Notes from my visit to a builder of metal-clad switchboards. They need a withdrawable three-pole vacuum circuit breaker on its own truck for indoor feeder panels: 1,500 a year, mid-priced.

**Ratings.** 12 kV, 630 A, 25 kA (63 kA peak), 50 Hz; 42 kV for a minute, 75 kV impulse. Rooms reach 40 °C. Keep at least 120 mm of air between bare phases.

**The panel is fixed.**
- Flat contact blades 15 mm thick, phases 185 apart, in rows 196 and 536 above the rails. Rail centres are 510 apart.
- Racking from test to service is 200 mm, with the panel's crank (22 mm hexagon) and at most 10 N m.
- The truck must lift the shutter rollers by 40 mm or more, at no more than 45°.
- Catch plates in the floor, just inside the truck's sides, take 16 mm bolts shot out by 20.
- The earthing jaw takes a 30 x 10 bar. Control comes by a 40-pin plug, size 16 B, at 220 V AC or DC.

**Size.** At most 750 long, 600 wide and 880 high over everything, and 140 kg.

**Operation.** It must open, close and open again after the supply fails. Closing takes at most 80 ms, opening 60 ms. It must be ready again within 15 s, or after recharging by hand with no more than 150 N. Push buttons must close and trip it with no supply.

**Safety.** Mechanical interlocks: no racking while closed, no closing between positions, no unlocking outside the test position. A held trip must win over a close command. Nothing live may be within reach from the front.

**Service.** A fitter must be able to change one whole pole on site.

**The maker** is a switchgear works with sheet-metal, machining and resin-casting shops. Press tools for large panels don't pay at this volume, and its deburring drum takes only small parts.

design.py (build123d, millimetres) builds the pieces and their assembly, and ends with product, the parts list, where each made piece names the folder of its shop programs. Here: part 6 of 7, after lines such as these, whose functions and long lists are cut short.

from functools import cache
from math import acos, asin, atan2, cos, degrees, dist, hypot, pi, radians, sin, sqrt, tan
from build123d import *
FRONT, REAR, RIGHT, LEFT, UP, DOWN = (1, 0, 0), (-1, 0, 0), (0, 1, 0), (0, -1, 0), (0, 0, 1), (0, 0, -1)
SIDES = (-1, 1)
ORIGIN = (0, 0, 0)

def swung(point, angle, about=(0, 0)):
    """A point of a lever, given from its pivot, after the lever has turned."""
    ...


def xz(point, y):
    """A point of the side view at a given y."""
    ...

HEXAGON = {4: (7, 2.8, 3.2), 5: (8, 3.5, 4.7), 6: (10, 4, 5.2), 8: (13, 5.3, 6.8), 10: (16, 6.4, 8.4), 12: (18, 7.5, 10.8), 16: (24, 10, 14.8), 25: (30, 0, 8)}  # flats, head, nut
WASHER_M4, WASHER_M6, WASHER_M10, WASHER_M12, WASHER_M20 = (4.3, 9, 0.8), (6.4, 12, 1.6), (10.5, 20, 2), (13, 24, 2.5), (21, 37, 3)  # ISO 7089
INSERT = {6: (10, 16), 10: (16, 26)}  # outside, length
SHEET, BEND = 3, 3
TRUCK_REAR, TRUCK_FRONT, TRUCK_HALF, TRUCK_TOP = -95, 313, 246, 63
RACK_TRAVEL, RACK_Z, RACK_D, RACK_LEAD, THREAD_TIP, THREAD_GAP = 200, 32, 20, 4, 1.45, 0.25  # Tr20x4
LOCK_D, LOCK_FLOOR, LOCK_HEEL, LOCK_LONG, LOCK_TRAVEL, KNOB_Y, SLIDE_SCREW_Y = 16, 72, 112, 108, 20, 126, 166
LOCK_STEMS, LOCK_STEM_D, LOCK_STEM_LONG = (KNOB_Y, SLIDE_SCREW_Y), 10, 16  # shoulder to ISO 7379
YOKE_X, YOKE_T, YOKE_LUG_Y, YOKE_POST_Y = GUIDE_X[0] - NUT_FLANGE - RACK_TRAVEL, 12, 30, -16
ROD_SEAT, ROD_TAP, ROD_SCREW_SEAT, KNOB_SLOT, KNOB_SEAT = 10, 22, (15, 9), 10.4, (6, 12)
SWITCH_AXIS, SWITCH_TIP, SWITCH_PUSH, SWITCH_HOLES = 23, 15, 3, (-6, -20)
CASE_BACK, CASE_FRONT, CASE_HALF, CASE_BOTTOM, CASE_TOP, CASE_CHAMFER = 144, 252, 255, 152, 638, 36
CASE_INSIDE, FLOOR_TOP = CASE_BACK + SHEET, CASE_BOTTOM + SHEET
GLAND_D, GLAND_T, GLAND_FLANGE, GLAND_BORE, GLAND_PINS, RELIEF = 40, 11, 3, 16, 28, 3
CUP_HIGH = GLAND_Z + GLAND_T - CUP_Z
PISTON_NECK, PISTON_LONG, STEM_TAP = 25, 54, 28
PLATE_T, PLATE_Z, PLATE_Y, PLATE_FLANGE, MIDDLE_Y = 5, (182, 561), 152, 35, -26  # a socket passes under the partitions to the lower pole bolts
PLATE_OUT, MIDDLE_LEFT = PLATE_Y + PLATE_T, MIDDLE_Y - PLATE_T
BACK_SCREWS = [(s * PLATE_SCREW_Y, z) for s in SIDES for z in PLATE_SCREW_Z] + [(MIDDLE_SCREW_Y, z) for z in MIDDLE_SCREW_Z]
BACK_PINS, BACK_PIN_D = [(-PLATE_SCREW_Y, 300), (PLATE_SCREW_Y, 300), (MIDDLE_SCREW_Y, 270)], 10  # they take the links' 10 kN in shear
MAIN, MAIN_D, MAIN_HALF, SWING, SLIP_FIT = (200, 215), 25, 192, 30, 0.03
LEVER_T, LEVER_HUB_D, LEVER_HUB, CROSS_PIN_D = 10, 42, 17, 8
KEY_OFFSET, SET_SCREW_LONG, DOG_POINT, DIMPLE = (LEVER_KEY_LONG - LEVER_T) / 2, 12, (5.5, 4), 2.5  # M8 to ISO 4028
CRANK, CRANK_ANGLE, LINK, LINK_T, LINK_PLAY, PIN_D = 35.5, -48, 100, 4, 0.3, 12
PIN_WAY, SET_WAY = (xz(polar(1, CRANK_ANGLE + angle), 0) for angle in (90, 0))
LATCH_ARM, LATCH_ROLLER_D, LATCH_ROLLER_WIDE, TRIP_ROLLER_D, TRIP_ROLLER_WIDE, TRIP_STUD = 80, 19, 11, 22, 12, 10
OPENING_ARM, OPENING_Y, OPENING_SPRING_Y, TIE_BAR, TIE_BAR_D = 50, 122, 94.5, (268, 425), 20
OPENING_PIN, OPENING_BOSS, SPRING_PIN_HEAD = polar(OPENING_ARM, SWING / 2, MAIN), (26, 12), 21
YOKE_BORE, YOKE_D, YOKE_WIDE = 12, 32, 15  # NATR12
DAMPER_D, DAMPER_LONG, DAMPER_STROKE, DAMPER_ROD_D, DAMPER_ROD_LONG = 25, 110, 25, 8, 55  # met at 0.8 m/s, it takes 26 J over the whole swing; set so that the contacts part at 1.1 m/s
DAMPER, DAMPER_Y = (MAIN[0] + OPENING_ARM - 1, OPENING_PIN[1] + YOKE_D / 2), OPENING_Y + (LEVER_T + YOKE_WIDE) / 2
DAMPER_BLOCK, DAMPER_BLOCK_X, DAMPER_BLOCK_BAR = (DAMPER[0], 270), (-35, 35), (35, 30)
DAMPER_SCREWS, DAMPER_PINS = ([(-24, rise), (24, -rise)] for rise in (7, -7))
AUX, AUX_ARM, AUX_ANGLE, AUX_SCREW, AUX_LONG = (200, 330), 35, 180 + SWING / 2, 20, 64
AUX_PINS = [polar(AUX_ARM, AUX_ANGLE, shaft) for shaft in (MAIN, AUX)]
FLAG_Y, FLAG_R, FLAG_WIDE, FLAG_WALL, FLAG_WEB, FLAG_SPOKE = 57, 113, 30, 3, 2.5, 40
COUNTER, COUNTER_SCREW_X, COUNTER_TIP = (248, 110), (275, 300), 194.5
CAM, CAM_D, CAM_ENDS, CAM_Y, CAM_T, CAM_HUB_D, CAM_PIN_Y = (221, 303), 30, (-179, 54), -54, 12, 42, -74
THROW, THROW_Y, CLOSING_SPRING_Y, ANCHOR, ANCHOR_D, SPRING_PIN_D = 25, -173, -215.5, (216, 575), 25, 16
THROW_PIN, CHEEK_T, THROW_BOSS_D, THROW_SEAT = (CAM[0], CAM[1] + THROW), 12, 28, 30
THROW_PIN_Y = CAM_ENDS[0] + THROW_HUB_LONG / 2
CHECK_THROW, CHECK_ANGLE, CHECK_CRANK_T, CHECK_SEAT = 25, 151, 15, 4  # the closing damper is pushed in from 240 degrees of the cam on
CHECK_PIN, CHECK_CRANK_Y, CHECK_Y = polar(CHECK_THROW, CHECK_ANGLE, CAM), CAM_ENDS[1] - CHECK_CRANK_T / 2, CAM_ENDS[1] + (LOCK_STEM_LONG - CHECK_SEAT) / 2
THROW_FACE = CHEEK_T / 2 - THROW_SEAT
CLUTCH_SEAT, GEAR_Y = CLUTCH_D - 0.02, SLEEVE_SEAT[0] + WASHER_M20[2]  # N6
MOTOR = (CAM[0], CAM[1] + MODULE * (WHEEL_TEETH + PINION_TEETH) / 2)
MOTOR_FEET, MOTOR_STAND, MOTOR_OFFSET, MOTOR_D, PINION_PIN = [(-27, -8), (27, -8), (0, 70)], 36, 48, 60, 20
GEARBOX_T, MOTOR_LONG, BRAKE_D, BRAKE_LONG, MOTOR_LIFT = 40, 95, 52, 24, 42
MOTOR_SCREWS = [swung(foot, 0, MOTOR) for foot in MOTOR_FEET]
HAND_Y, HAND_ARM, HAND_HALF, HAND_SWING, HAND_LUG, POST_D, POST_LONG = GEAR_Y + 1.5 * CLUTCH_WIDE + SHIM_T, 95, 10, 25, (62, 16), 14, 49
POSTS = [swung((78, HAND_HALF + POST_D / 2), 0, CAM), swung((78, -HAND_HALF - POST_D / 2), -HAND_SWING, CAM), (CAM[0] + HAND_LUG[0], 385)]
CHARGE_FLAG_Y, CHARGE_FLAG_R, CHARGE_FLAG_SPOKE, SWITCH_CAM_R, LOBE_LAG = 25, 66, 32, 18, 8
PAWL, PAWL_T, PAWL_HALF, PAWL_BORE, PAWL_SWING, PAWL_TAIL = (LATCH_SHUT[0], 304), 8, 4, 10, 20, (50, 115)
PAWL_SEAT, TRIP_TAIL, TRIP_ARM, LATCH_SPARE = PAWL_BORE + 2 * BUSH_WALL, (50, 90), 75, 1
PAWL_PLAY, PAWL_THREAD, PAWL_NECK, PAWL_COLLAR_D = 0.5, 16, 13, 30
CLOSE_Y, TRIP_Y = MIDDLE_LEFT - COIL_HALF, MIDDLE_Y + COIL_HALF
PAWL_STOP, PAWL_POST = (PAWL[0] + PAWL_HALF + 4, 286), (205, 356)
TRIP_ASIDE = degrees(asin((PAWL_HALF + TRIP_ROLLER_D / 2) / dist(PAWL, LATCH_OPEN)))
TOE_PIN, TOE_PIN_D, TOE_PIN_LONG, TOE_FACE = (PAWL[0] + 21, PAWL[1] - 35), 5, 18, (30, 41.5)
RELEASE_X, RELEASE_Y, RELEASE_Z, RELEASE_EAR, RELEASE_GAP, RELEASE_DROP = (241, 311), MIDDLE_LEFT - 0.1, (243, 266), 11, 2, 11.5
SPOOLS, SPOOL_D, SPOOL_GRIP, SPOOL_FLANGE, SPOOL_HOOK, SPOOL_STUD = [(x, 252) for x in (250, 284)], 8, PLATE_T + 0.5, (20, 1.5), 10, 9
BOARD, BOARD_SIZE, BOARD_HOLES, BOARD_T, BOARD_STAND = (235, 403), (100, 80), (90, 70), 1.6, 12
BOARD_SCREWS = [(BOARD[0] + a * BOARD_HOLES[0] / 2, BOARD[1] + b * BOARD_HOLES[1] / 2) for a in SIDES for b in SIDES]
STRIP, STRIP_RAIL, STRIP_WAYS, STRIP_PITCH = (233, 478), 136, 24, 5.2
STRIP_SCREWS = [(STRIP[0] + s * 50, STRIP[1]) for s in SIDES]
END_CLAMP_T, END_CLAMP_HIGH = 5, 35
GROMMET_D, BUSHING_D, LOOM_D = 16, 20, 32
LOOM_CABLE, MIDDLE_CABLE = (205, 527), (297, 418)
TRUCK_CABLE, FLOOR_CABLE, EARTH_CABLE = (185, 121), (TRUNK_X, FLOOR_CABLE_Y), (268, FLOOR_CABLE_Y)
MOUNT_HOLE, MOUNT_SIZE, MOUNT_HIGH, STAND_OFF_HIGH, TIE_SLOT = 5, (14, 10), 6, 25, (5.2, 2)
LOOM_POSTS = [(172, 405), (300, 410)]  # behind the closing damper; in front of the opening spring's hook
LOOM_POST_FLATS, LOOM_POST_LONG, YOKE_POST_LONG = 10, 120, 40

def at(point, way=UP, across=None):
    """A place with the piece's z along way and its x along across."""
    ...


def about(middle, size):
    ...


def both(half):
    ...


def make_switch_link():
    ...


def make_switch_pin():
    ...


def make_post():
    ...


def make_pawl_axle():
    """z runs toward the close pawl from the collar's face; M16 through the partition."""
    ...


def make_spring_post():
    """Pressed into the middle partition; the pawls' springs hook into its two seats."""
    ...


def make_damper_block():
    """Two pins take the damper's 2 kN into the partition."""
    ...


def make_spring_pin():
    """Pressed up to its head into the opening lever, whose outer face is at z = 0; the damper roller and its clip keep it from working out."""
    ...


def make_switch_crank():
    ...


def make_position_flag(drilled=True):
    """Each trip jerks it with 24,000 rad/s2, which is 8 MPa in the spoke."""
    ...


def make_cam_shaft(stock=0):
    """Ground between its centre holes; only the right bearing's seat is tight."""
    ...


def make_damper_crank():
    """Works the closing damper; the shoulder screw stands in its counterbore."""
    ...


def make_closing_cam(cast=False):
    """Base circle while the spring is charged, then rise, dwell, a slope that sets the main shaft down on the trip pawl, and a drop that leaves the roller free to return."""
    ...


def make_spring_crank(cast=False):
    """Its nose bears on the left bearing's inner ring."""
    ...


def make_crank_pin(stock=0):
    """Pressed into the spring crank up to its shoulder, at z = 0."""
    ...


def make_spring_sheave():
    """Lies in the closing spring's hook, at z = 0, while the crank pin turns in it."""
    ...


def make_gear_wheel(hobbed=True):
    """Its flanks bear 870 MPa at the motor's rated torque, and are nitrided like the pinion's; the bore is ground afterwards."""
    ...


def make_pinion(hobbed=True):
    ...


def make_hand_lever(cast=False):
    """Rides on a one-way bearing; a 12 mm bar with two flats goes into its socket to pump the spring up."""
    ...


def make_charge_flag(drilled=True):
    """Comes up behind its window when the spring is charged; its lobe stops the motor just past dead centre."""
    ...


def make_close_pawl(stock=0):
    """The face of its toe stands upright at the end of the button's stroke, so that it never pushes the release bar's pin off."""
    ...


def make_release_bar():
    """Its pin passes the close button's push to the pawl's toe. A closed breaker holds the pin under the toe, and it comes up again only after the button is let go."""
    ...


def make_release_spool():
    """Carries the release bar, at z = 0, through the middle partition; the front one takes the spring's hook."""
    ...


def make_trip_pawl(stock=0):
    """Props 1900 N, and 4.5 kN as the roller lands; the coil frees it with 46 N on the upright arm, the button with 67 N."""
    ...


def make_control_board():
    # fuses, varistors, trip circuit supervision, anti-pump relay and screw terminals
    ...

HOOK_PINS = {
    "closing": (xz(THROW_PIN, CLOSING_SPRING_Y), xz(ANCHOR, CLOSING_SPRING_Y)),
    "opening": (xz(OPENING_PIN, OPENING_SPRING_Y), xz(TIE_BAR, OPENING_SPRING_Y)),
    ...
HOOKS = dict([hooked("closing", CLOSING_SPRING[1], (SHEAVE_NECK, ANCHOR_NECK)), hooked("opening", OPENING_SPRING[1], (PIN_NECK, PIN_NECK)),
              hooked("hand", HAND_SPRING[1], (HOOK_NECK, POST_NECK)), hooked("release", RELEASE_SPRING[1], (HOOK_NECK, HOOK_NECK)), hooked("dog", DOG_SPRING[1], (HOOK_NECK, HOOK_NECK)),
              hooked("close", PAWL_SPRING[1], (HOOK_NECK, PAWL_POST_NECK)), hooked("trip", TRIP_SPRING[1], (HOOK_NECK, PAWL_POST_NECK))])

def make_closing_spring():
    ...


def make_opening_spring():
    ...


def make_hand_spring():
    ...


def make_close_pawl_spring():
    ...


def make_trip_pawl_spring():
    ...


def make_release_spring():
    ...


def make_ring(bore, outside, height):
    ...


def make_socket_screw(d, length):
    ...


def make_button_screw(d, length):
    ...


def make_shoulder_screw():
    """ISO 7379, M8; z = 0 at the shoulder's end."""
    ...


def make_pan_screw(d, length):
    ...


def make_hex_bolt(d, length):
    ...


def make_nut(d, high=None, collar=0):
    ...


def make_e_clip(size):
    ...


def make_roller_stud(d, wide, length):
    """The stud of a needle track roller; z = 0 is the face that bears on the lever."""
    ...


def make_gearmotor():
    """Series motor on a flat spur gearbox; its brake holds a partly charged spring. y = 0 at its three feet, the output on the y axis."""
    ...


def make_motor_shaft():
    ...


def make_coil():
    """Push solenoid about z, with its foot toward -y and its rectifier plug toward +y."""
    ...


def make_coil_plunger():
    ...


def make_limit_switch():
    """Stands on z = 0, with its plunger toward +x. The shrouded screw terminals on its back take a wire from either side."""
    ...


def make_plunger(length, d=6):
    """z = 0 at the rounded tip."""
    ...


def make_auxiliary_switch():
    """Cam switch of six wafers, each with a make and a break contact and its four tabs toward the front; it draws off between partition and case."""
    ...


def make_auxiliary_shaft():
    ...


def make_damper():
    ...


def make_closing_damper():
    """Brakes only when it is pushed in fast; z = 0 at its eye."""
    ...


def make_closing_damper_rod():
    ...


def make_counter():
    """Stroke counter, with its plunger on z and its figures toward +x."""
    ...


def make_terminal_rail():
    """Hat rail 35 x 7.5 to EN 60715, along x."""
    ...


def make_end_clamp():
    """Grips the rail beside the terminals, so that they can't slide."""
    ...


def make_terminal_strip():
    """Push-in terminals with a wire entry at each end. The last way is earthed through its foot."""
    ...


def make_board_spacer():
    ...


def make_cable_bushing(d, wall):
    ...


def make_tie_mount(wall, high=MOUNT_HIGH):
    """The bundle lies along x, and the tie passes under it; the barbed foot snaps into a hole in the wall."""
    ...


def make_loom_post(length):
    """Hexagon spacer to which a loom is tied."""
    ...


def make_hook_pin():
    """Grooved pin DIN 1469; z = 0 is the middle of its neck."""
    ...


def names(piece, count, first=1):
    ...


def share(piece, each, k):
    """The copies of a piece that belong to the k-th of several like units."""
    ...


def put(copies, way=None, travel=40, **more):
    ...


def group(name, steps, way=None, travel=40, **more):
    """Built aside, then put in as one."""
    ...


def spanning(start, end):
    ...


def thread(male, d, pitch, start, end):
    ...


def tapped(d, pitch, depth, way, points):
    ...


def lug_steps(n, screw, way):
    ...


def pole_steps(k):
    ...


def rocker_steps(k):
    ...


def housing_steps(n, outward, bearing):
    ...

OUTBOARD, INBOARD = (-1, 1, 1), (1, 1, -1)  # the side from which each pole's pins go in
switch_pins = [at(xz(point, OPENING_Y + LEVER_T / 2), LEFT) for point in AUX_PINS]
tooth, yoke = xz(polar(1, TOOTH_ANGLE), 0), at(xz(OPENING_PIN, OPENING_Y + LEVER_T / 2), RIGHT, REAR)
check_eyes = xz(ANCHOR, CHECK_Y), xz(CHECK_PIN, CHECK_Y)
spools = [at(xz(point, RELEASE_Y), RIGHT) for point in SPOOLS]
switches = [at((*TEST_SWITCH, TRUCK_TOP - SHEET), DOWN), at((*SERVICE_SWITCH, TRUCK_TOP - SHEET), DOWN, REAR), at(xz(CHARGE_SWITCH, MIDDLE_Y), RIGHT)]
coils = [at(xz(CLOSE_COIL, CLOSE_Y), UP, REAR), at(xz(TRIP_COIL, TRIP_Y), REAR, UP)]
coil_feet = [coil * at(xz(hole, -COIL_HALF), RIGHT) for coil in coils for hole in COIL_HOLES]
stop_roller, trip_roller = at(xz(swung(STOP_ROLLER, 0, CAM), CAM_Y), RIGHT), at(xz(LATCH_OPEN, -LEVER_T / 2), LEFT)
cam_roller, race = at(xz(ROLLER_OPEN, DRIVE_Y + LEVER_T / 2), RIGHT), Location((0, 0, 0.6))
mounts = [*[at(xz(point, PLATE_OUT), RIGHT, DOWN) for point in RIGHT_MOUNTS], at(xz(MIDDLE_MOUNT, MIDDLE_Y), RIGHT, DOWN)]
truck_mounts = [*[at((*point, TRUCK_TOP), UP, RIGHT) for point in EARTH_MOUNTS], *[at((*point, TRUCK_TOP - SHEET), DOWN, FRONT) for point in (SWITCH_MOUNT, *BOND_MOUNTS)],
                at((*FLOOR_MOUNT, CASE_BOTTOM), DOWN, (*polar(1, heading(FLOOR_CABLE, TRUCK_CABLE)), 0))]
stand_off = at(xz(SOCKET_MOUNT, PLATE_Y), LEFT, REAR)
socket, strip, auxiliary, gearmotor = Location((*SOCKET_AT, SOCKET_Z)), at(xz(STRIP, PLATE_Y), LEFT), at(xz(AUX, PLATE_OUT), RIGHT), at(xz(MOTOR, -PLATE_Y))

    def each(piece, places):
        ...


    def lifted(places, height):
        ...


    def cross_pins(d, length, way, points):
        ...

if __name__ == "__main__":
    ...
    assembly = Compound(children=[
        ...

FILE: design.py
        cam_roller * at((0, 0, -LEVER_T - WASHER_M12[2]), DOWN) * make_nut(12),  # Cam roller nut-1
        stop_roller * make_roller_stud(8, LATCH_ROLLER_WIDE, 20),  # Latch roller stud-1
        stop_roller * race * make_ring(12.9, LATCH_ROLLER_D, LATCH_ROLLER_WIDE),  # Latch roller-1
        stop_roller * at((0, 0, -CAM_T), DOWN) * make_nut(8),  # Latch roller nut-1
        trip_roller * make_roller_stud(TRIP_STUD, TRIP_ROLLER_WIDE, 23),  # Trip roller stud-1
        trip_roller * race * make_ring(16.1, TRIP_ROLLER_D, TRIP_ROLLER_WIDE),  # Trip roller-1
        trip_roller * at((0, 0, -LEVER_T), DOWN) * make_ring(*WASHER_M10),  # Trip roller washer-1
        trip_roller * at((0, 0, -LEVER_T - WASHER_M10[2]), DOWN) * make_nut(TRIP_STUD),  # Trip roller nut-1
        at(xz(OPENING_PIN, OPENING_Y + LEVER_T / 2), LEFT) * make_spring_pin(),  # Spring pin-1
        yoke * make_ring(YOKE_BORE, 24, YOKE_WIDE),  # Damper roller inner-1
        yoke * Location((0, 0, 0.5)) * make_ring(24.1, YOKE_D, YOKE_WIDE - 1),  # Damper roller outer-1
        yoke * Location((0, 0, YOKE_WIDE)) * make_e_clip(10),  # Spring pin clip-1
        spanning(*HOOKS["opening"]) * make_opening_spring(),  # Opening spring-1
        at(xz(DAMPER_BLOCK, DAMPER_Y)) * make_damper_block(),  # Damper block-1
        *each(make_socket_screw(8, 20), [at(xz(swung(point, 0, DAMPER_BLOCK), PLATE_OUT), RIGHT) for point in DAMPER_SCREWS]),  # Damper block screw
        *cross_pins(8, 20, RIGHT, [xz(swung(point, 0, DAMPER_BLOCK), PLATE_OUT - 10) for point in DAMPER_PINS]),  # Damper block pin
        at(xz(DAMPER, DAMPER_Y)) * make_damper(),  # Damper-1
        at(xz(DAMPER, DAMPER_Y)) * make_plunger(DAMPER_ROD_LONG, DAMPER_ROD_D),  # Damper rod-1
        Location((DAMPER[0], DAMPER_Y, DAMPER_BLOCK[1] + DAMPER_BLOCK_BAR[1] / 2)) * make_nut(DAMPER_D),  # Damper nut-1
        at(xz(MAIN, FLAG_Y)) * make_position_flag(),  # Position flag-1
        *cross_pins(4, 32, PIN_WAY, [xz(MAIN, FLAG_Y)]),  # Position flag pin
        at(xz(CAM, 0), RIGHT) * make_cam_shaft(),  # Cam shaft-1
        at(xz(CAM, 0)) * make_closing_cam(),  # Closing cam-1
        at(xz(CAM, THROW_Y)) * make_spring_crank(),  # Spring crank-1
        *cross_pins(CROSS_PIN_D, 40, FRONT, [xz(CAM, CAM_PIN_Y)]),  # Cam pin
        *cross_pins(CROSS_PIN_D, 35, FRONT, [xz(CAM, THROW_PIN_Y)]),  # Spring crank pin
        at(xz(CAM, CHECK_CRANK_Y)) * make_damper_crank(),  # Damper crank-1
        *cross_pins(CROSS_PIN_D, 35, FRONT, [xz(CAM, CHECK_CRANK_Y)]),  # Damper crank pin
        spanning(*check_eyes) * make_closing_damper(),  # Closing damper-1
        spanning(*check_eyes[::-1]) * make_closing_damper_rod(),  # Closing damper rod-1
        *each(make_shoulder_screw(), [at(xz(point, CAM_ENDS[1] - CHECK_SEAT), RIGHT) for point in (ANCHOR, CHECK_PIN)]),  # Closing damper screw
        at(xz(THROW_PIN, THROW_Y + THROW_FACE), LEFT) * make_crank_pin(),  # Crank pin-1
        at(xz(THROW_PIN, CLOSING_SPRING_Y), LEFT) * make_spring_sheave(),  # Spring sheave-1
        spanning(*HOOKS["closing"]) * make_closing_spring(),  # Closing spring-1
        at(xz(CAM, CHARGE_FLAG_Y)) * make_charge_flag(),  # Charge flag-1
        *cross_pins(4, 26, FRONT, [xz(CAM, CHARGE_FLAG_Y)]),  # Charge flag pin
        at(xz(CAM, GEAR_Y), RIGHT, REAR) * make_gear_wheel(),  # Gear wheel-1
        at(xz(MOTOR, GEAR_Y), RIGHT, REAR) * make_pinion(),  # Pinion-1
        *cross_pins(5, 24, UP, [xz(MOTOR, GEAR_Y + PINION_PIN)]),  # Pinion pin
        gearmotor * make_gearmotor(),  # Gearmotor-1
        at(xz(MOTOR, GEAR_Y), RIGHT) * make_motor_shaft(),  # Motor shaft-1
        *each(make_hex_bolt(6, 16), [at(xz(point, -PLATE_OUT), LEFT) for point in MOTOR_SCREWS]),  # Motor screw
        at(xz(CAM, HAND_Y)) * make_hand_lever(),  # Hand lever-1
        spanning(*HOOKS["hand"]) * make_hand_spring(),  # Hand spring-1
        *each(make_post(), [at(xz(point, -PLATE_Y), RIGHT) for point in POSTS]),  # Post
        *each(make_button_screw(6, 16), [at(xz(point, -PLATE_OUT), LEFT) for point in POSTS]),  # Post screw
        at(xz(PAWL, MIDDLE_Y), LEFT) * make_pawl_axle(),  # Pawl axle-1
        at(xz(PAWL, MIDDLE_LEFT), LEFT) * make_nut(PAWL_THREAD, 8),  # Pawl axle nut-1
        at(xz(PAWL, CLOSE_Y)) * make_close_pawl(),  # Close pawl-1
        *cross_pins(TOE_PIN_D, TOE_PIN_LONG, RIGHT, [xz(TOE_PIN, RELEASE_Y - TOE_PIN_LONG / 2)]),  # Toe pin
        Location() * make_release_bar(),  # Release bar-1
        *each(make_release_spool(), spools),  # Release spool
        *each(make_nut(5), [spool * at((0, 0, -SHEET), DOWN) for spool in spools]),  # Spool nut
        spanning(*HOOKS["release"]) * make_release_spring(),  # Release spring-1
        Location(xz(PAWL, TRIP_Y), (0, TRIP_ASIDE, 0)) * make_trip_pawl(),  # Trip pawl-1
        *each(make_ring(PAWL_BORE, PAWL_SEAT + 0.02, PAWL_T), [at(xz(PAWL, y - PAWL_T / 2), RIGHT) for y in (CLOSE_Y, TRIP_Y)]),  # Pawl bush
        *each(make_e_clip(8), [at(xz(PAWL, y + s * (PAWL_T / 2 + PAWL_PLAY)), (0, s, 0), REAR) for s, y in zip(SIDES, (CLOSE_Y, TRIP_Y))]),  # Pawl clip
        *cross_pins(8, 45, RIGHT, [xz(PAWL_STOP, MIDDLE_Y - PLATE_T / 2)]),  # Pawl stop
        at(xz(PAWL_POST, MIDDLE_Y - PLATE_T / 2), RIGHT) * make_spring_post(),  # Spring post-1
        *each(make_hook_pin(), [at(HOOK_PINS[name][end], way) for name, end, way in (
            ("hand", 0, RIGHT), ("close", 0, RIGHT), ("trip", 0, LEFT), ("release", 1, RIGHT), ("dog", 0, RIGHT), ("dog", 1, LEFT))]),  # Hook pin
        spanning(*HOOKS["close"]) * make_close_pawl_spring(),  # Close pawl spring-1
        spanning(*HOOKS["trip"]) * make_trip_pawl_spring(),  # Trip pawl spring-1

        *each(make_coil(), coils),  # Coil
        *each(make_coil_plunger(), coils),  # Coil plunger
        *each(make_socket_screw(4, 12), lifted(coil_feet, 2)),  # Coil screw
        *each(make_nut(4), [foot * at((0, 0, -PLATE_T), DOWN) for foot in coil_feet]),  # Coil nut
        *each(make_limit_switch(), switches),  # Limit switch
        *each(make_plunger(SWITCH_TIP + 12), [switch * at((SWITCH_TIP - pressed, 0, SWITCH_AXIS), REAR) for switch, pressed in zip(switches, (SWITCH_PUSH, 0, 0))]),  # Switch plunger
        *each(make_ring(*WASHER_M4), [switches[2] * at((x, 0, -PLATE_T), DOWN) for x in SWITCH_HOLES]),  # Switch washer
        *each(make_socket_screw(4, 12), [switch * at((x, 0, -wall), DOWN) for switch, wall in zip(switches, (SHEET, SHEET, PLATE_T + WASHER_M4[2])) for x in SWITCH_HOLES]),  # Limit switch screw
        auxiliary * make_auxiliary_switch(),  # Auxiliary switch-1
        at(xz(AUX, OPENING_Y), RIGHT) * make_auxiliary_shaft(),  # Auxiliary shaft-1
        *each(make_button_screw(5, 12), [at((AUX[0], PLATE_Y, z), LEFT) for z in about(AUX[1], 2 * AUX_SCREW)]),  # Auxiliary screw
        at(xz(AUX, OPENING_Y)) * make_switch_crank(),  # Switch crank-1
        *cross_pins(3, 20, UP, [xz(AUX, OPENING_Y)]),  # Switch crank pin
        at(xz(AUX_PINS[0], OPENING_Y - LEVER_T / 2 - LINK_PLAY), LEFT, UP) * make_switch_link(),  # Switch link-1
        *each(make_switch_pin(), switch_pins),  # Switch pin
        *each(make_e_clip(5), lifted(switch_pins, LEVER_T + LINK_PLAY + LINK_T + 0.1)),  # Switch clip
        Location((*COUNTER, FLOOR_TOP)) * make_counter(),  # Counter-1
        at((*COUNTER, COUNTER_TIP), DOWN) * make_plunger(25),  # Counter plunger-1
        *each(make_socket_screw(4, 10), [at((x, COUNTER[1], CASE_BOTTOM), DOWN) for x in COUNTER_SCREW_X]),  # Counter screw
        at(xz(BOARD, PLATE_OUT + BOARD_STAND), RIGHT) * make_control_board(),  # Control board-1
        *each(make_board_spacer(), [at(xz(point, PLATE_OUT), RIGHT) for point in BOARD_SCREWS]),  # Board spacer
        *each(make_pan_screw(3, 6), [at(xz(point, PLATE_OUT + BOARD_STAND + BOARD_T), RIGHT) for point in BOARD_SCREWS]),  # Board screw
        strip * make_terminal_rail(),  # Terminal rail-1
        *each(make_button_screw(5, 6), [at(xz(point, PLATE_Y - 1), LEFT) for point in STRIP_SCREWS]),  # Terminal rail screw
        strip * make_terminal_strip(),  # Terminal strip-1
        *each(make_end_clamp(), [strip * Pos(x, 0, 0) for x in both((STRIP_WAYS * STRIP_PITCH + END_CLAMP_T) / 2)]),  # End clamp
        *each(make_cable_bushing(GROMMET_D, SHEET), [at((*TRUCK_CABLE, TRUCK_TOP)), at((*FLOOR_CABLE, FLOOR_TOP)), at((*EARTH_CABLE, FLOOR_TOP))]),  # Cable bushing
        at(xz(MIDDLE_CABLE, MIDDLE_Y), RIGHT) * make_cable_bushing(BUSHING_D, PLATE_T),  # Partition bushing-1
        at(xz(LOOM_CABLE, PLATE_Y), LEFT) * make_cable_bushing(LOOM_D, PLATE_T),  # Loom bushing-1
        *each(make_tie_mount(PLATE_T), mounts),  # Tie mount
        *each(make_tie_mount(SHEET), truck_mounts),  # Truck tie mount
        stand_off * make_tie_mount(PLATE_T, STAND_OFF_HIGH),  # Tall tie mount-1
        at((YOKE_X - YOKE_T, YOKE_POST_Y, RACK_Z), REAR, RIGHT) * make_loom_post(YOKE_POST_LONG),  # Short loom post-1
        *each(make_loom_post(LOOM_POST_LONG), [at(xz(point, PLATE_Y), LEFT) for point in LOOM_POSTS]),  # Long loom post
    ])

    GREY, RED, ZINC, BLACK, SILVER = "#b9c6cf paint", "#96403f plastic", "zinc steel", "blackened steel", "silver"
    made = {
        ("mild steel S235", GREY): ["Truck pan", "Left leg", "Right leg"],
        ("steel DC01", GREY): ["Cover", "Shield"],
        ("steel DC01", "#2a2624 paint"): ["Grip"],
        ("galvanised steel DX51D", ZINC): ["Case", "Roof", "Floor", "Apron", "Ramp bracket", "Socket bracket"],
        ("mild steel S235", ZINC): ["Sill", "Shield rail", "Crossbar", "Rod yoke", "Left partition", "Middle partition", "Right partition", "Damper block",
                                    "Switch crank", "Switch link", "Anchor plate", "Interlock collar", "Kick plate"],
        ("structural steel S355", ZINC): ["Truck beam", "Pole beam", "Lock slide", "Release bar"],
        ("structural steel S355", BLACK): ["Rocker", "Link", "Backing plate", "Damper crank"],
        ("free-cutting steel 11SMnPb30", ZINC): ["Axle", "Locking bolt", "Lock knob", "Drive head", "Spring cup", "Gland", "Post", "Spring post", "Switch pin",
                                                 "Button stem", "Close stem", "Lock pin", "Release spool", "Rod clevis"],
        ("steel C45", ZINC): ["Guide rod", "Piston", "Anchor bar", "Tie bar", "Pawl axle"],
        ("steel C45", BLACK): ["Wheel", "Lead screw"],
        ("alloy steel 42CrMo4", BLACK): ["Main shaft", "Cam shaft", "Gear wheel", "Pinion", "Fork pin", "Link pin", "Spring pin", "Crank pin", "Dog pin", "Interlock rod"],
        ("cast steel", ZINC): ["Pole crank", "Latch lever", "Drive lever", "Opening lever", "Spring crank", "Hand lever", "Dog arm"],
        ("case-hardening steel 16MnCr5", BLACK): ["Closing cam", "Close pawl", "Trip pawl", "Dog"],
        ("spring steel", BLACK): ["Contact spring", "Closing spring", "Opening spring", "Hand spring", "Close pawl spring", "Trip pawl spring", "Button spring", "Lock spring",
                                  "Interlock spring", "Lock pin spring", "Release spring", "Dog spring"],
        ("cast iron", BLACK): ["Guide block"],
        ("ductile iron GJS-600", BLACK): ["Charging sleeve"],
        ("phosphor bronze", "bronze"): ["Racking nut", "Spring sheave"],
        ("brass C360", "brass"): ["Finger spacer"],
        ("copper ETP", SILVER): ["Contact arm", "Finger", "Stem clamp"],
        ("copper ETP", "copper"): ["Earth bar"],
        ("laminated busbar copper", "copper"): ["Foil pack"],
        ("copper OFHC", "copper"): ["Fixed stem", "Moving stem"],
        ("copper-chromium contact", "copper"): ["Contact", "Moving contact"],
        ("aluminium A356", "aluminium"): ["Upper terminal", "Lower terminal"],
        ("aluminium A356", "#d5dccf paint"): ["Rocker bracket"],
        ("aluminium A380", "aluminium"): ["Bearing housing"],
        ("aluminium 6063-T6", GREY): ["Shelf"],
        ("stainless steel 304L", "stainless steel"): ["Vapour shield", "Bellows shield"],
        ("nickel alloy Kovar", "stainless steel"): ["End cap"],
        ("silicone", "red rubber"): ["Seam gasket", "Window plug"],
        ("cast polyurethane", "red rubber"): ["Potting"],
        ("stainless steel 316L", "stainless steel"): ["Bellows"],
        ("ceramic Al2O3", "white plastic"): ["Envelope"],
        ("cast epoxy", RED): ["Pole shell", "Pole cap", "Insulating rod"],
        ("cast epoxy", "#5a2a30 plastic"): ["Sleeve"],
        ("SMC", "#b9c6cf plastic"): ["Left ramp", "Right ramp"],
        ("GPO-3 laminate", "#b9c6cf plastic"): ["Deck"],
        ("acetal (POM)", "white plastic"): ["Wheel hub"],
        ("PBT-GF30 V0", "white plastic"): ["Stem bush"],
        ("PC-ABS V0", "dark grey plastic"): ["Fascia"],
        ("PC-ABS V0", "light grey plastic"): ["Button", "Position flag", "Charge flag"],
        ("acrylic", "clear"): ["Pane"],
        ("FR4", "green plastic"): ["Control board"],
    }
    grooved_pins = {"3 x 20": ["Switch crank pin"], "4 x 26": ["Collar pin", "Charge flag pin"], "4 x 32": ["Position flag pin"], "5 x 32": ["Finger pin"], "5 x 22": ["Drive head pin"],
                    "5 x 24": ["Pinion pin"], "5 x 18": ["Toe pin"], "6 x 40": ["Dog arm pin"], "8 x 20": ["Damper block pin"], "8 x 35": ["Spring crank pin", "Damper crank pin"],
                    "8 x 40": ["Lever pin", "Cam pin"], "8 x 45": ["Pawl stop"]}
    bought = {
        "ISO4762 M4x8": ["Socket screw"], "ISO4762 M4x10": ["Counter screw"], "ISO4762 M4x12": ["Limit switch screw", "Coil screw"], "ISO10642 M4x8": ["Roof screw"],
        "ISO4762 M5x12": ["Racking nut screw"], "ISO4762 M6x10": ["Lug screw"], "ISO4762 M6x16": ["Ramp screw", "Earth screw", "Cap screw", "Sleeve screw"], "ISO4762 M6x20": ["Sill screw"],
        "ISO4762 M6x30": ["Seam screw"], "ISO4762 M8x20": ["Bar screw", "Damper block screw"], "shoulder screw ISO 7379, 10 x 16, M8": ["Slide screw", "Closing damper screw"],
        "slotted spring pin ISO 8752, 10 x 10": ["Partition pin"], "slotted spring pin ISO 8752, 10 x 24": ["Rocker bracket pin"], "set screw with dog point ISO 4028, M8 x 12": ["Lever set screw"],
        "ISO4762 M8x25": ["Guide rod screw", "Rocker bracket screw", "Clamp screw", "Guide block screw", "Anchor screw"], "ISO4762 M8x35": ["Terminal screw"], "ISO4762 M12x45": ["Stem screw"],
        "ISO7380 M4x12": ["Fascia screw"], "ISO7380 M5x6": ["Terminal rail screw"], "ISO7380 M5x12": ["Auxiliary screw", "Kick plate screw"], "ISO7380 M6x8": ["Shield screw", "Partition screw"],
        "ISO7380 M6x10": ["Apron screw", "Cover screw", "Housing screw"], "ISO7380 M6x16": ["Post screw"], "ISO7380 M6x30": ["Shelf screw"],
        "ISO7380 M8x16": ["Leg screw", "Case screw", "Beam screw"], "ISO7045 M3x6": ["Board screw"], "ISO7045 M4x20": ["Deck screw"],
        "ISO4017 M5x50": ["Finger bolt"], "ISO4017 M6x16": ["Motor screw"], "ISO4017 M10x20": ["Foil bolt"], "ISO4017 M10x40": ["Pole bolt"], "ISO4017 M10x35": ["Lower pole bolt"],
        "ISO4032 M4": ["Coil nut", "Deck nut"], "ISO4032 M8": ["Leg nut", "Roof nut", "Anchor nut", "Latch roller nut"], "ISO4032 M10": ["Axle nut"], "ISO4035 M16": ["Pawl axle nut"], "ISO4035 M12": ["Stem nut"],
        "ISO4032 M5": ["Spool nut"], "ISO4032 M10x1": ["Trip roller nut"], "ISO7040 M5": ["Finger nut"], "CLINCH M4": ["Fascia nut", "Socket nut"], "CLINCH M6": ["Apron nut", "Socket bracket nut", "Ramp nut"],
        "ISO4032 M12x1.5": ["Cam roller nut"], "ISO7089 M4": ["Switch washer"], "ISO7089 M6": ["Ramp washer", "Sill washer", "Seam washer"], "ISO7089 M12": ["Cam roller washer"],
        "ISO7089 M10": ["Trip roller washer"], "ISO7089 M20": ["Thrust washer"], "wide washer ISO 7093, 6, glass-filled nylon": ["Cap washer", "Sleeve washer"], "ORING 70x2.5": ["Sleeve seal"],
        "conical spring washer DIN 6796, 8": ["Terminal washer"], "conical spring washer DIN 6796, 10": ["Pole washer", "Foil washer"], "conical spring washer DIN 6796, 12": ["Stem washer"],
        "disc springs 15 x 5.2 x 0.7, stack of five": ["Disc springs"],
        "DIN6799 5": ["Switch clip", "Lock pin clip"], "DIN6799 6": ["Button clip"], "DIN6799 8": ["Interlock clip", "Pawl clip"], "DIN6799 10": ["Fork clip", "Link clip", "Spring pin clip"],
        "circlip DIN 471, 25 x 1.2": ["Bearing circlip"], "SL safety clip 12": ["Axle clip"],
        **{f"grooved pin ISO 8740, {size}": kinds for size, kinds in grooved_pins.items()},
        "grooved pin with neck DIN 1469, 5 x 12": ["Hook pin"], "blind cast-in brass bush M6 x 16": ["Insert M6"], "blind cast-in brass bush M10 x 26": ["Insert M10"],
        "BEARING 6005": ["Main bearing outer", "Main bearing inner"], "BEARING 6204": ["Cam bearing outer", "Cam bearing inner"],
        "one-way ball bearing CSK30PP, 30 x 62 x 16, 138 N m": ["Freewheel outer", "Freewheel inner"],
        "wrapped plain bush ISO 3547, steel-backed PTFE, 12 x 14 x 10": ["Pin bush"], "wrapped flanged bush ISO 3547, steel-backed PTFE, 16 x 18 x 12": ["Journal bush"],
        "wrapped plain bush ISO 3547, steel-backed PTFE, 10 x 12 x 8": ["Pawl bush"],
        "parallel key DIN 6885-3 B, 8 x 5 x 16": ["Shaft key"], "parallel key DIN 6885-3 B, 6 x 4 x 16": ["Ring key"], "support washer DIN 988, 20 x 28 x 2": ["Support washer"],
        "parallel key DIN 6885-1 A, 8 x 7 x 45": ["Lever key"], "yoke track roller NATR12": ["Damper roller inner", "Damper roller outer"],
        "hydraulic damper 8/28, stroke 60, 2000 N, adjustable, damped in compression, with two eyes": ["Closing damper", "Closing damper rod"],
        "needle track roller KR30": ["Cam roller stud", "Cam roller"], "full-complement needle track roller KRV19": ["Latch roller stud", "Latch roller"],
        "full-complement needle track roller KRV22": ["Trip roller stud", "Trip roller"], "shim ring DIN 988, 30 x 42 x 1": ["Shim"], "nylon snap-in cable grommet 32 x 5": ["Loom bushing"],
        "getter ring 9 x 2, zirconium alloy in a stainless channel": ["Getter"], "adjustable hydraulic shock absorber M25 x 1.5, stroke 25, 70 J": ["Damper", "Damper rod"], "lock nut M25 x 1.5, 30 across flats": ["Damper nut"],
        "geared universal motor 220 V AC or DC 90 W, 28 rpm, 17 N m, with power-off brake": ["Gearmotor", "Motor shaft"],
        "push solenoid 220 V AC or DC 220 W short duty, stroke 7.5, with rectifier plug and return spring": ["Coil", "Coil plunger"],
        "plunger limit switch 250 V 10 A, two changeover contacts, screw terminals": ["Limit switch", "Switch plunger"],
        "rotary auxiliary switch 250 V 10 A, 12 contacts, 30 degrees, tabs 4.8": ["Auxiliary switch", "Auxiliary shaft"],

        "mechanical stroke counter, five digits": ["Counter", "Counter plunger"], "inlet socket for the 220 V control supply, heavy-duty size 16 B, 40 pins, 10 A": ["Control socket"],
        "DIN rail 35 x 7.5": ["Terminal rail"], "push-in rail terminal blocks 2.5 mm2, 24 ways, the last for earth, with three plug-in bridges": ["Terminal strip"], "hexagon spacer M3 x 12, male and female": ["Board spacer"],
        "nylon push-in cable tie mount, hole 5, wall 5": ["Tie mount"], "nylon push-in cable tie mount, hole 5, wall 3": ["Truck tie mount"],
        "nylon push-in stand-off cable tie mount, 25 high, hole 5, wall 5": ["Tall tie mount"], "snap-on end clamp for rail 35, 5 wide": ["End clamp"],
        "steel hexagon spacer M6 x 40, male and female": ["Short loom post"], "steel hexagon spacer M6 x 120, male and female": ["Long loom post"],
        "nylon snap-in cable grommet 16 x 3": ["Cable bushing"], "nylon snap-in cable grommet 20 x 5": ["Partition bushing"], "ring lug M6, 4 to 6 mm2": ["Earth lug"],
        "conical spring washer DIN 6796, 6": ["Lug washer"],
    }
    on_axis = lambda male, d, pitch, start, end: {"threads": [thread(male, d, pitch, (0, 0, start), (0, 0, end))]}
    insulating = {"material": "PA6-GF30", "finish": "black plastic"}
    nylon = {"material": "PA6", "finish": "black plastic"}
    details = {
        "Axle": on_axis(True, 10, 1.5, -2, -14), "Pawl axle": on_axis(True, PAWL_THREAD, 2, RELIEF, MIDDLE_Y - CLOSE_Y - PAWL_T / 2 - PAWL_PLAY), "Lock knob": on_axis(True, 8, 1.25, -2, -11),
        "Locking bolt": {"threads": tapped(8, 1.25, 14, REAR, [(KNOB_SEAT[0], 0, y - LOCK_HEEL) for y in LOCK_STEMS])},
        **dict.fromkeys(("Slide screw", "Closing damper screw"), on_axis(True, 8, 1.25, 0, -13)), "Lever set screw": on_axis(True, 8, 1.25, DOG_POINT[1], SET_SCREW_LONG),
        "Closing damper": {"finish": "black paint", "grams": 260}, "Release spool": on_axis(True, 5, 0.8, -2, -SPOOL_STUD), "Trip roller stud": on_axis(True, TRIP_STUD, 1, -11, -23),
        "Piston": on_axis(True, 12, 1.75, PISTON_NECK, PISTON_LONG), "Moving stem": on_axis(False, 12, 1.75, 0, STEM_TAP),
        "Gland": on_axis(True, GLAND_D, 1.5, 0, GLAND_T - RELIEF), "Spring cup": on_axis(False, GLAND_D, 1.5, CUP_HIGH, CUP_HIGH - GLAND_T - 1),
        "Insert M6": {"material": "brass C360", "finish": "brass", **on_axis(False, 6, 1, 0, 3 - INSERT[6][1])},
        "Insert M10": {"material": "brass C360", "finish": "brass", **on_axis(False, 10, 1.5, 0, 3 - INSERT[10][1])},
        "Cam roller stud": on_axis(True, 12, 1.5, -12, -25), "Latch roller stud": on_axis(True, 8, 1.25, -10, -20),
        "Damper": {"finish": BLACK, "grams": 280, **on_axis(True, DAMPER_D, 1.5, 0, DAMPER_LONG)}, "Damper nut": on_axis(False, DAMPER_D, 1.5, 0, HEXAGON[DAMPER_D][2]),
        "Damper block": on_axis(False, DAMPER_D, 1.5, *both(DAMPER_BLOCK_BAR[1] / 2)),
        "Gearmotor": {"finish": "dark grey paint", "grams": 2450, "threads": tapped(6, 1, 15, RIGHT, [xz(foot, 0) for foot in MOTOR_FEET])},
        "Coil": {"finish": "black paint", "grams": 240},
        "Limit switch": {"finish": "black plastic", "grams": 45, "threads": tapped(4, 0.7, 10, UP, [(x, 0, 0) for x in SWITCH_HOLES])},
        "Auxiliary switch": {"finish": "grey plastic", "grams": 320, "threads": tapped(5, 0.8, 10, UP, [(0, v, 0) for v in both(AUX_SCREW)])},
        "Counter": {"finish": "black plastic", "grams": 90, "threads": tapped(4, 0.7, 10, UP, [(x - COUNTER[0], 0, 0) for x in COUNTER_SCREW_X])},
        "Control socket": {"finish": "grey paint", "grams": 260}, "Terminal strip": {"material": "PA6 V0", "finish": "grey plastic", "grams": 190},
        "Board spacer": {"finish": "brass", "threads": [thread(True, 3, 0.5, ORIGIN, (0, 0, -PLATE_T)), *tapped(3, 0.5, 7, DOWN, [(0, 0, BOARD_STAND)])]},
        **dict.fromkeys(("Short loom post", "Long loom post"), {"material": "steel", "finish": ZINC, **on_axis(True, 6, 1, 0, -8)}),
        **dict.fromkeys(("Tie mount", "Truck tie mount", "Tall tie mount", "Cable bushing", "Partition bushing", "Loom bushing"), nylon),
        "End clamp": {"material": "PA6 V0", "finish": "grey plastic"}, "Earth lug": {"material": "copper", "finish": "tin"}, "Axle clip": {"finish": "brass", "flexible": True},
        "Bearing circlip": {"finish": BLACK, "flexible": True}, "Hook pin": {"finish": ZINC}, "Disc springs": {"finish": BLACK}, "Finger bolt": {"finish": BLACK}, "Finger nut": {"finish": BLACK},
        "Getter": {"material": "stainless steel 304L", "finish": "stainless steel"},
        "Deck screw": insulating, "Deck nut": insulating, "Cap screw": insulating, "Cap washer": insulating, "Sleeve screw": insulating, "Sleeve washer": insulating,
        "Sleeve seal": {"material": "silicone", "finish": "red rubber"},
    }
    pieces = {name: {"folder": name.lower().replace(" ", "_"), "material": material, "finish": finish, **details.get(name, {})} for (material, finish), kinds in made.items() for name in kinds}
    pieces |= {name: {"bought": article, **details.get(name, {})} for article, kinds in bought.items() for name in kinds}
    for name in ("Lug washer", "Terminal washer", "Pole washer", "Foil washer", "Stem washer", "Disc springs", "Axle clip", "Bearing circlip"):
        pieces[name] = {"material": "spring steel", "finish": ZINC, **pieces[name]}
    for name in ("Pin bush", "Pawl bush", "Journal bush", "Freewheel outer", "Freewheel inner", "Shaft key", "Ring key", "Support washer", "Cam roller stud", "Cam roller", "Latch roller stud",
                 "Latch roller", "Damper rod", "Damper nut", "Motor shaft", "Coil plunger", "Auxiliary shaft", "Counter plunger", "Terminal rail",
                 "Trip roller stud", "Trip roller", "Shim", "Slide screw", "Partition pin", "Rocker bracket pin", "Lever key", "Lever set screw",
                 "Damper roller inner", "Damper roller outer", "Closing damper rod", "Closing damper screw", *sum(grooved_pins.values(), [])):
        pieces[name] |= {"material": "steel", "finish": "steel"}
    for name in ("Case screw", "Roof screw", "Shield screw", "Sill screw", "Ramp screw", "Shelf screw", "Leg screw", "Earth screw", "Lug screw", "Socket screw"):
        pieces[name]["finish"] = ZINC

    def rings(bearing, n=1):
        return [f"{bearing} outer-{n}", f"{bearing} inner-{n}"]

    racking_steps = [
        put("Crossbar-1"), put("Journal bush-1", REAR), put("Journal bush-2", FRONT), put(names("Guide rod", 2), REAR), put(names("Guide rod screw", 2), FRONT),
        put(names("Lock pin", 2), FRONT), put(names("Lock pin spring", 2), REAR), put(names("Lock pin clip", 2), UP),
        put("Guide block-1", REAR, 255), *group("spindle", [put("Lead screw-1"), put("Racking nut-1", REAR, 232, lead=RACK_LEAD, at=(0, 0, RACK_Z))], REAR, 310),
        put(names("Racking nut screw", 2), REAR), put("Drive head-1", FRONT), put("Drive head pin-1", UP),
        *[step for n, way in ((1, LEFT), (2, RIGHT)) for step in (put(f"Lock spring-{n}", way, 145), put(f"Locking bolt-{n}", way, 95))],
        put(names("Lock slide", 2), FRONT), put(names("Lock knob", 2) + names("Slide screw", 2), FRONT),
        put("Rod yoke-1", REAR), put(names("Guide rod screw", 2, 3), REAR), put("Short loom post-1", REAR)]
    middle_steps = [
        put("Middle partition-1"), *housing_steps(2, RIGHT, rings("Main bearing", 2)), *housing_steps(4, RIGHT, rings("Cam bearing")),
        put([*names("Release spool", 2), "Hook pin-4"], RIGHT), *group("release bar", [put("Release bar-1"), put("Toe pin-1", LEFT)], LEFT),
        put(names("Spool nut", 2), LEFT), put("Release spring-1", RIGHT),
        put(["Pawl axle-1", "Pawl stop-1", "Spring post-1", "Partition bushing-1", "Tie mount-6", "Tie bar-1"], RIGHT), put("Pawl axle nut-1", LEFT), put("Bar screw-1", LEFT),
        *group("close pawl", [put("Close pawl-1"), put(["Pawl bush-1", "Hook pin-2"], RIGHT)], LEFT), *group("trip pawl", [put("Trip pawl-1"), put(["Pawl bush-2", "Hook pin-3"], LEFT)], RIGHT),
        put(names("Pawl clip", 2), FRONT, 20), put(["Close pawl spring-1", "Trip pawl spring-1"], UP, 25),
        *[step for k, way, back in ((0, LEFT, RIGHT), (1, RIGHT, LEFT))
          for step in (put([f"Coil-{k + 1}", f"Coil plunger-{k + 1}"], way), put(share("Coil screw", 2, k), way), put(share("Coil nut", 2, k), back))],
        put(["Limit switch-3", "Switch plunger-3"], RIGHT), put(names("Switch washer", 2), LEFT), put(share("Limit switch screw", 2, 2), LEFT)]
    right_steps = [
        put("Right partition-1"), *housing_steps(3, RIGHT, rings("Main bearing", 3)), put(["Damper block-1", "Loom bushing-1", "Tall tie mount-1", "Long loom post-1", "Terminal rail-1"], LEFT),
        put(names("Damper block screw", 2) + names("Damper block pin", 2), RIGHT), put(["Damper-1", "Damper rod-1"], UP, 55), put("Damper nut-1", UP, 75), put(names("Tie mount", 5), RIGHT),
        put(names("Terminal rail screw", 2), LEFT), put("Terminal strip-1", LEFT, 20), put(names("End clamp", 2), LEFT, 20),
        put(["Auxiliary switch-1", "Auxiliary shaft-1"], RIGHT), put(names("Auxiliary screw", 2), LEFT),
        *group("switch crank", [put("Switch crank-1"), put("Switch pin-2", RIGHT, 20)], LEFT, 20), put("Switch crank pin-1", UP, 25)]
    sleeve_steps = [
        put("Charging sleeve-1"), put("Shaft key-2", tooth),
        *group("hand lever", [put("Hand lever-1"), put(rings("Freewheel", 2), RIGHT), put(["Ring key-2", "Hook pin-1"], RIGHT)], LEFT, 50), put("Shim-1", LEFT), put("Shaft key-1", tooth),
        *group("gear wheel", [put("Gear wheel-1"), put(rings("Freewheel"), RIGHT), put("Ring key-1", RIGHT)], LEFT)]
    dog_steps = [put("Dog arm-1"), put("Hook pin-6", LEFT), *group("dog", [put("Dog-1"), put("Hook pin-5", RIGHT)], LEFT), put("Dog pin-1", LEFT), put("Dog spring-1", REAR, 20)]
    cam_steps = [put("Cam shaft-1"), *group("dog arm", dog_steps, LEFT, 105), put("Dog arm pin-1", FRONT, 45), *group("charging sleeve", sleeve_steps, LEFT, 90), put("Thrust washer-1", LEFT)]

    def keys_in(k):
        return [put(key, tuple(s * v for v in PIN_WAY), 10) for key, s in zip(share("Lever key", 2, k), SIDES)]

    mechanism_steps = [
        put("Left partition-1"), *housing_steps(1, LEFT, rings("Main bearing")), *housing_steps(5, LEFT, rings("Cam bearing", 2)),
        put(names("Post", 3), RIGHT), put(names("Post screw", 3), LEFT), put("Main shaft-1", RIGHT, 60), *group("cam shaft", cam_steps, RIGHT, 380),
        put("Hand spring-1", RIGHT), put("Kick plate-1", RIGHT), put(names("Kick plate screw", 2), RIGHT), *keys_in(0),
        *group("drive lever", [put("Drive lever-1"), put(["Cam roller stud-1", "Cam roller-1"], RIGHT), put("Cam roller washer-1", LEFT), put("Cam roller nut-1", LEFT)], RIGHT, 290),
        put("Lever set screw-1", SET_WAY, 15), put("Bearing circlip-1", RIGHT, 240),
        *group("cam", [put("Closing cam-1"), put(["Latch roller stud-1", "Latch roller-1"], RIGHT), put("Latch roller nut-1", LEFT)], RIGHT, 280), put("Cam pin-1", REAR, 42), put("Support washer-1", RIGHT, 85),
        *group("middle partition", middle_steps, RIGHT, 260), put("Anchor plate-2", RIGHT), put(share("Anchor screw", 3, 1), RIGHT), put(share("Anchor nut", 3, 1), LEFT),
        put("Anchor bar-1", LEFT, 90), put("Anchor plate-1", LEFT, 80), put(share("Anchor screw", 3, 0), LEFT), put(share("Anchor nut", 3, 0), RIGHT),
        *keys_in(1), *group("latch lever", [put("Latch lever-1"), put("Pin bush-6", LEFT), put(["Trip roller stud-1", "Trip roller-1"], LEFT),
                                           put("Trip roller washer-1", RIGHT), put("Trip roller nut-1", RIGHT)], RIGHT, 215), put("Lever set screw-2", SET_WAY, 15),
        put("Charge flag-1", RIGHT, 85), put("Charge flag pin-1", FRONT), put("Damper crank-1", RIGHT), put("Damper crank pin-1", FRONT),
        put(["Closing damper-1", "Closing damper rod-1"], RIGHT), put(names("Closing damper screw", 2), RIGHT), put("Position flag-1", RIGHT, 155), put("Position flag pin-1", PIN_WAY),
        *group("opening lever", [put("Opening lever-1"), put("Spring pin-1", LEFT), put(rings("Damper roller"), RIGHT), put("Spring pin clip-1", FRONT, 25),
                                 put("Switch pin-1", RIGHT)], RIGHT, 115), put(names("Lever pin", 2, 3), PIN_WAY), put("Bearing circlip-2", RIGHT, 55),
        *group("right partition", right_steps, RIGHT, 90), put("Bar screw-2", RIGHT), put("Switch link-1", LEFT, 15), put(names("Switch clip", 2), REAR, 15),
        put(names("Board spacer", 4), RIGHT), put("Control board-1", RIGHT), put(names("Board screw", 4), RIGHT),
        *[step for n, bush, way in ((1, 3, LEFT), (2, 9, RIGHT)) for step in group(f"pole crank {n}", [put(f"Pole crank-{n}"), put(f"Pin bush-{bush}", way)], way)],
        *[put(f"Lever pin-{n}", path=[tuple(45 * v for v in PIN_WAY), (0, s * 80, 0)]) for n, s in enumerate(SIDES, 1)],
        *group("spring crank", [put("Crank pin-1"), put("Spring sheave-1", RIGHT, 60), put("Spring crank-1", RIGHT)], LEFT), put("Spring crank pin-1", FRONT),
        *group("motor", [put(["Gearmotor-1", "Motor shaft-1"]), put("Pinion-1", LEFT), put("Pinion pin-1", DOWN)], path=[(0, 0, MOTOR_LIFT), (140, 0, 0)]), put(names("Motor screw", 3), LEFT, 18),
        put(["Closing spring-1", "Opening spring-1"], FRONT, 100), put("Long loom post-2", path=[(0, -10, 0), (60, 0, 0)]), *lug_steps(5, "Lug screw-4", RIGHT)]
    button_stems = {"Button-1": "Close stem-1", "Button-2": "Button stem-1"}
    fascia_steps = [put("Fascia-1"), put(names("Pane", 3), REAR), put(names("Button spring", 2), FRONT),
                    *[step for n, (button, stem) in enumerate(button_stems.items(), 1) for step in group(f"button {n}", [put(button), put(stem, REAR)], FRONT, 70)], put(names("Button clip", 2), DOWN, 15)]
    ramp_posts = ["Left leg-1", "Right leg-1", *names("Ramp bracket", 2)]
    # Steel threads without a lock nut or conical washer take threadlocker. Each rod's length is set on a gauge before its shells close.
    order = [
        put("Truck pan-1"), put("Truck beam-1", UP), put(names("Beam screw", 4), DOWN),
        *[step for k, way, inward in ((0, LEFT, RIGHT), (1, RIGHT, LEFT)) for step in (put(share("Axle", 2, k), way), put(share("Axle nut", 2, k), inward))],
        *[step for n, way in enumerate((LEFT, LEFT, RIGHT, RIGHT), 1) for step in group(f"wheel {n}", [put(f"Wheel-{n}"), put(f"Wheel hub-{n}", way)], way)],
        put(names("Axle clip", 4), REAR, 20), put("Earth bar-1", DOWN, 60), put(names("Earth screw", 2), UP),
        put(["Cable bushing-1", *names("Truck tie mount", 4)], UP), put(names("Truck tie mount", 3, 5), DOWN),
        *[step for k, post in enumerate(ramp_posts) for step in group(f"ramp post {k + 1}", [put(post), put(share("Ramp nut", 2, k), (RIGHT, LEFT)[k % 2], 8)], UP)],
        put(names("Leg screw", 8), UP), put(names("Leg nut", 8), DOWN, 60),
        *group("racking gear", racking_steps, DOWN, 60), put(names("Guide block screw", 4), UP),
        *lug_steps(3, "Lug screw-2", RIGHT), *lug_steps(4, "Lug screw-3", REAR),
        *[put([f"Limit switch-{n}", f"Switch plunger-{n}"], DOWN, 60) for n in (1, 2)], put(names("Limit switch screw", 4), UP),
        *[step for k in range(3) for step in group(f"rocker {k + 1}", rocker_steps(k), UP)],
        *group("floor", [put("Floor-1"), put(names("Cable bushing", 2, 2), UP), put("Truck tie mount-8", DOWN), put(["Counter-1", "Counter plunger-1"], UP), put(names("Counter screw", 2), DOWN)], UP, 80),
        put(names("Sill", 2), UP), put(names("Sill washer", 4), DOWN), put(names("Sill screw", 4), DOWN), put("Case-1", UP, 80), put(share("Case screw", 2, 0), LEFT), put(share("Case screw", 2, 1), RIGHT),
        put(names("Backing plate", 3), UP, 80), put(names("Rocker bracket pin", 6), FRONT, 27), put(names("Rocker bracket screw", 6), FRONT, 27),
        put("Left ramp-1", LEFT), put("Right ramp-1", RIGHT),
        *[put(copies, way) for k, way in enumerate((LEFT, RIGHT)) for copies in (share("Ramp washer", 2, k) + share("Shelf", 1, k), share("Ramp screw", 2, k) + share("Shelf screw", 2, k))],
        put("Deck-1", UP), put(names("Deck screw", 4), UP), *[put(names("Deck nut", 4)[k::2], path=[(0, 0, -7), (0, -20 * s, 0), (-190, 0, 0)]) for k, s in enumerate(SIDES)],
        put("Interlock spring-1", FRONT, 60),
        *group("interlock", [put("Interlock rod-1"), put("Interlock collar-1", UP, 45), put("Collar pin-1", FRONT)], UP, 125), put("Interlock clip-1", FRONT),
        *group("mechanism", mechanism_steps, UP, 480), put(names("Partition pin", len(BACK_PINS)), REAR), put(names("Partition screw", len(BACK_SCREWS)), REAR),
        *[step for k in range(3) for step in (*group(f"pole {k + 1}", pole_steps(k), path=[(0, 0, 70), (-260, 0, 0)]), put(f"Fork pin-{k + 4}", path=[(0, 45 * INBOARD[k], 0), (-130, 0, 0)]))],
        *[put(share(piece, 3, k), path=[(60, 0, 0), (0, -8 * s, 0), (140, 0, 0)]) for k, s in enumerate(SIDES) for piece in ("Pole washer", "Lower pole bolt")],
        *group("pole beam", [put("Pole beam-1"), put(names("Pole washer", 6, 7), FRONT), put(names("Pole bolt", 6), FRONT, 45)], path=[(23, 0, 0), (0, 0, 80)]), put(names("Fork clip", 3, 4), REAR, 130),
        *[put(f"Link pin-{k + 4}", (0, OUTBOARD[k], 0), 24) for k in range(3)], put(names("Link clip", 3, 4), FRONT, 20),
        *lug_steps(1, "Earth screw-3", UP), *lug_steps(2, "Lug screw-1", RIGHT),
        *group("apron", [put("Apron-1"), put(names("Apron nut", 2), UP)], FRONT, 80), put(names("Apron screw", 2), DOWN),
        *group("roof", [put("Roof-1"), put("Shield rail-1", DOWN), put(names("Roof screw", 4), UP)], UP),
        *[step for k, way, inward in ((0, LEFT, RIGHT), (1, RIGHT, LEFT)) for step in (put(share("Case screw", 2, k + 2), way), put(share("Roof nut", 2, k), inward, 11))],
        *group("shield", [put("Socket bracket-1"), put(names("Socket bracket nut", 2), REAR), put(names("Socket nut", 4), DOWN), put("Control socket-1", UP), put(names("Socket screw", 4), UP),
                          put("Shield-1", UP), put(names("Shield screw", 2, 4), FRONT, 10)], FRONT, 80), put(names("Shield screw", 3), FRONT),
        *group("cover", [put("Cover-1"), put(names("Fascia nut", 4), REAR), *group("fascia", fascia_steps, FRONT), put(names("Fascia screw", 4), FRONT)], FRONT, 80),
        put(names("Grip", 2), FRONT), put(names("Cover screw", 6), FRONT)]

    crossbar = ["Crossbar-1", "Rod yoke-1", "Earth lug-4", "Lug washer-4", "Lug screw-3", "Short loom post-1", *names("Journal bush", 2), *names("Guide rod", 2),
                *names("Guide rod screw", 4), *names("Lock spring", 2), *names("Lock pin spring", 2)]
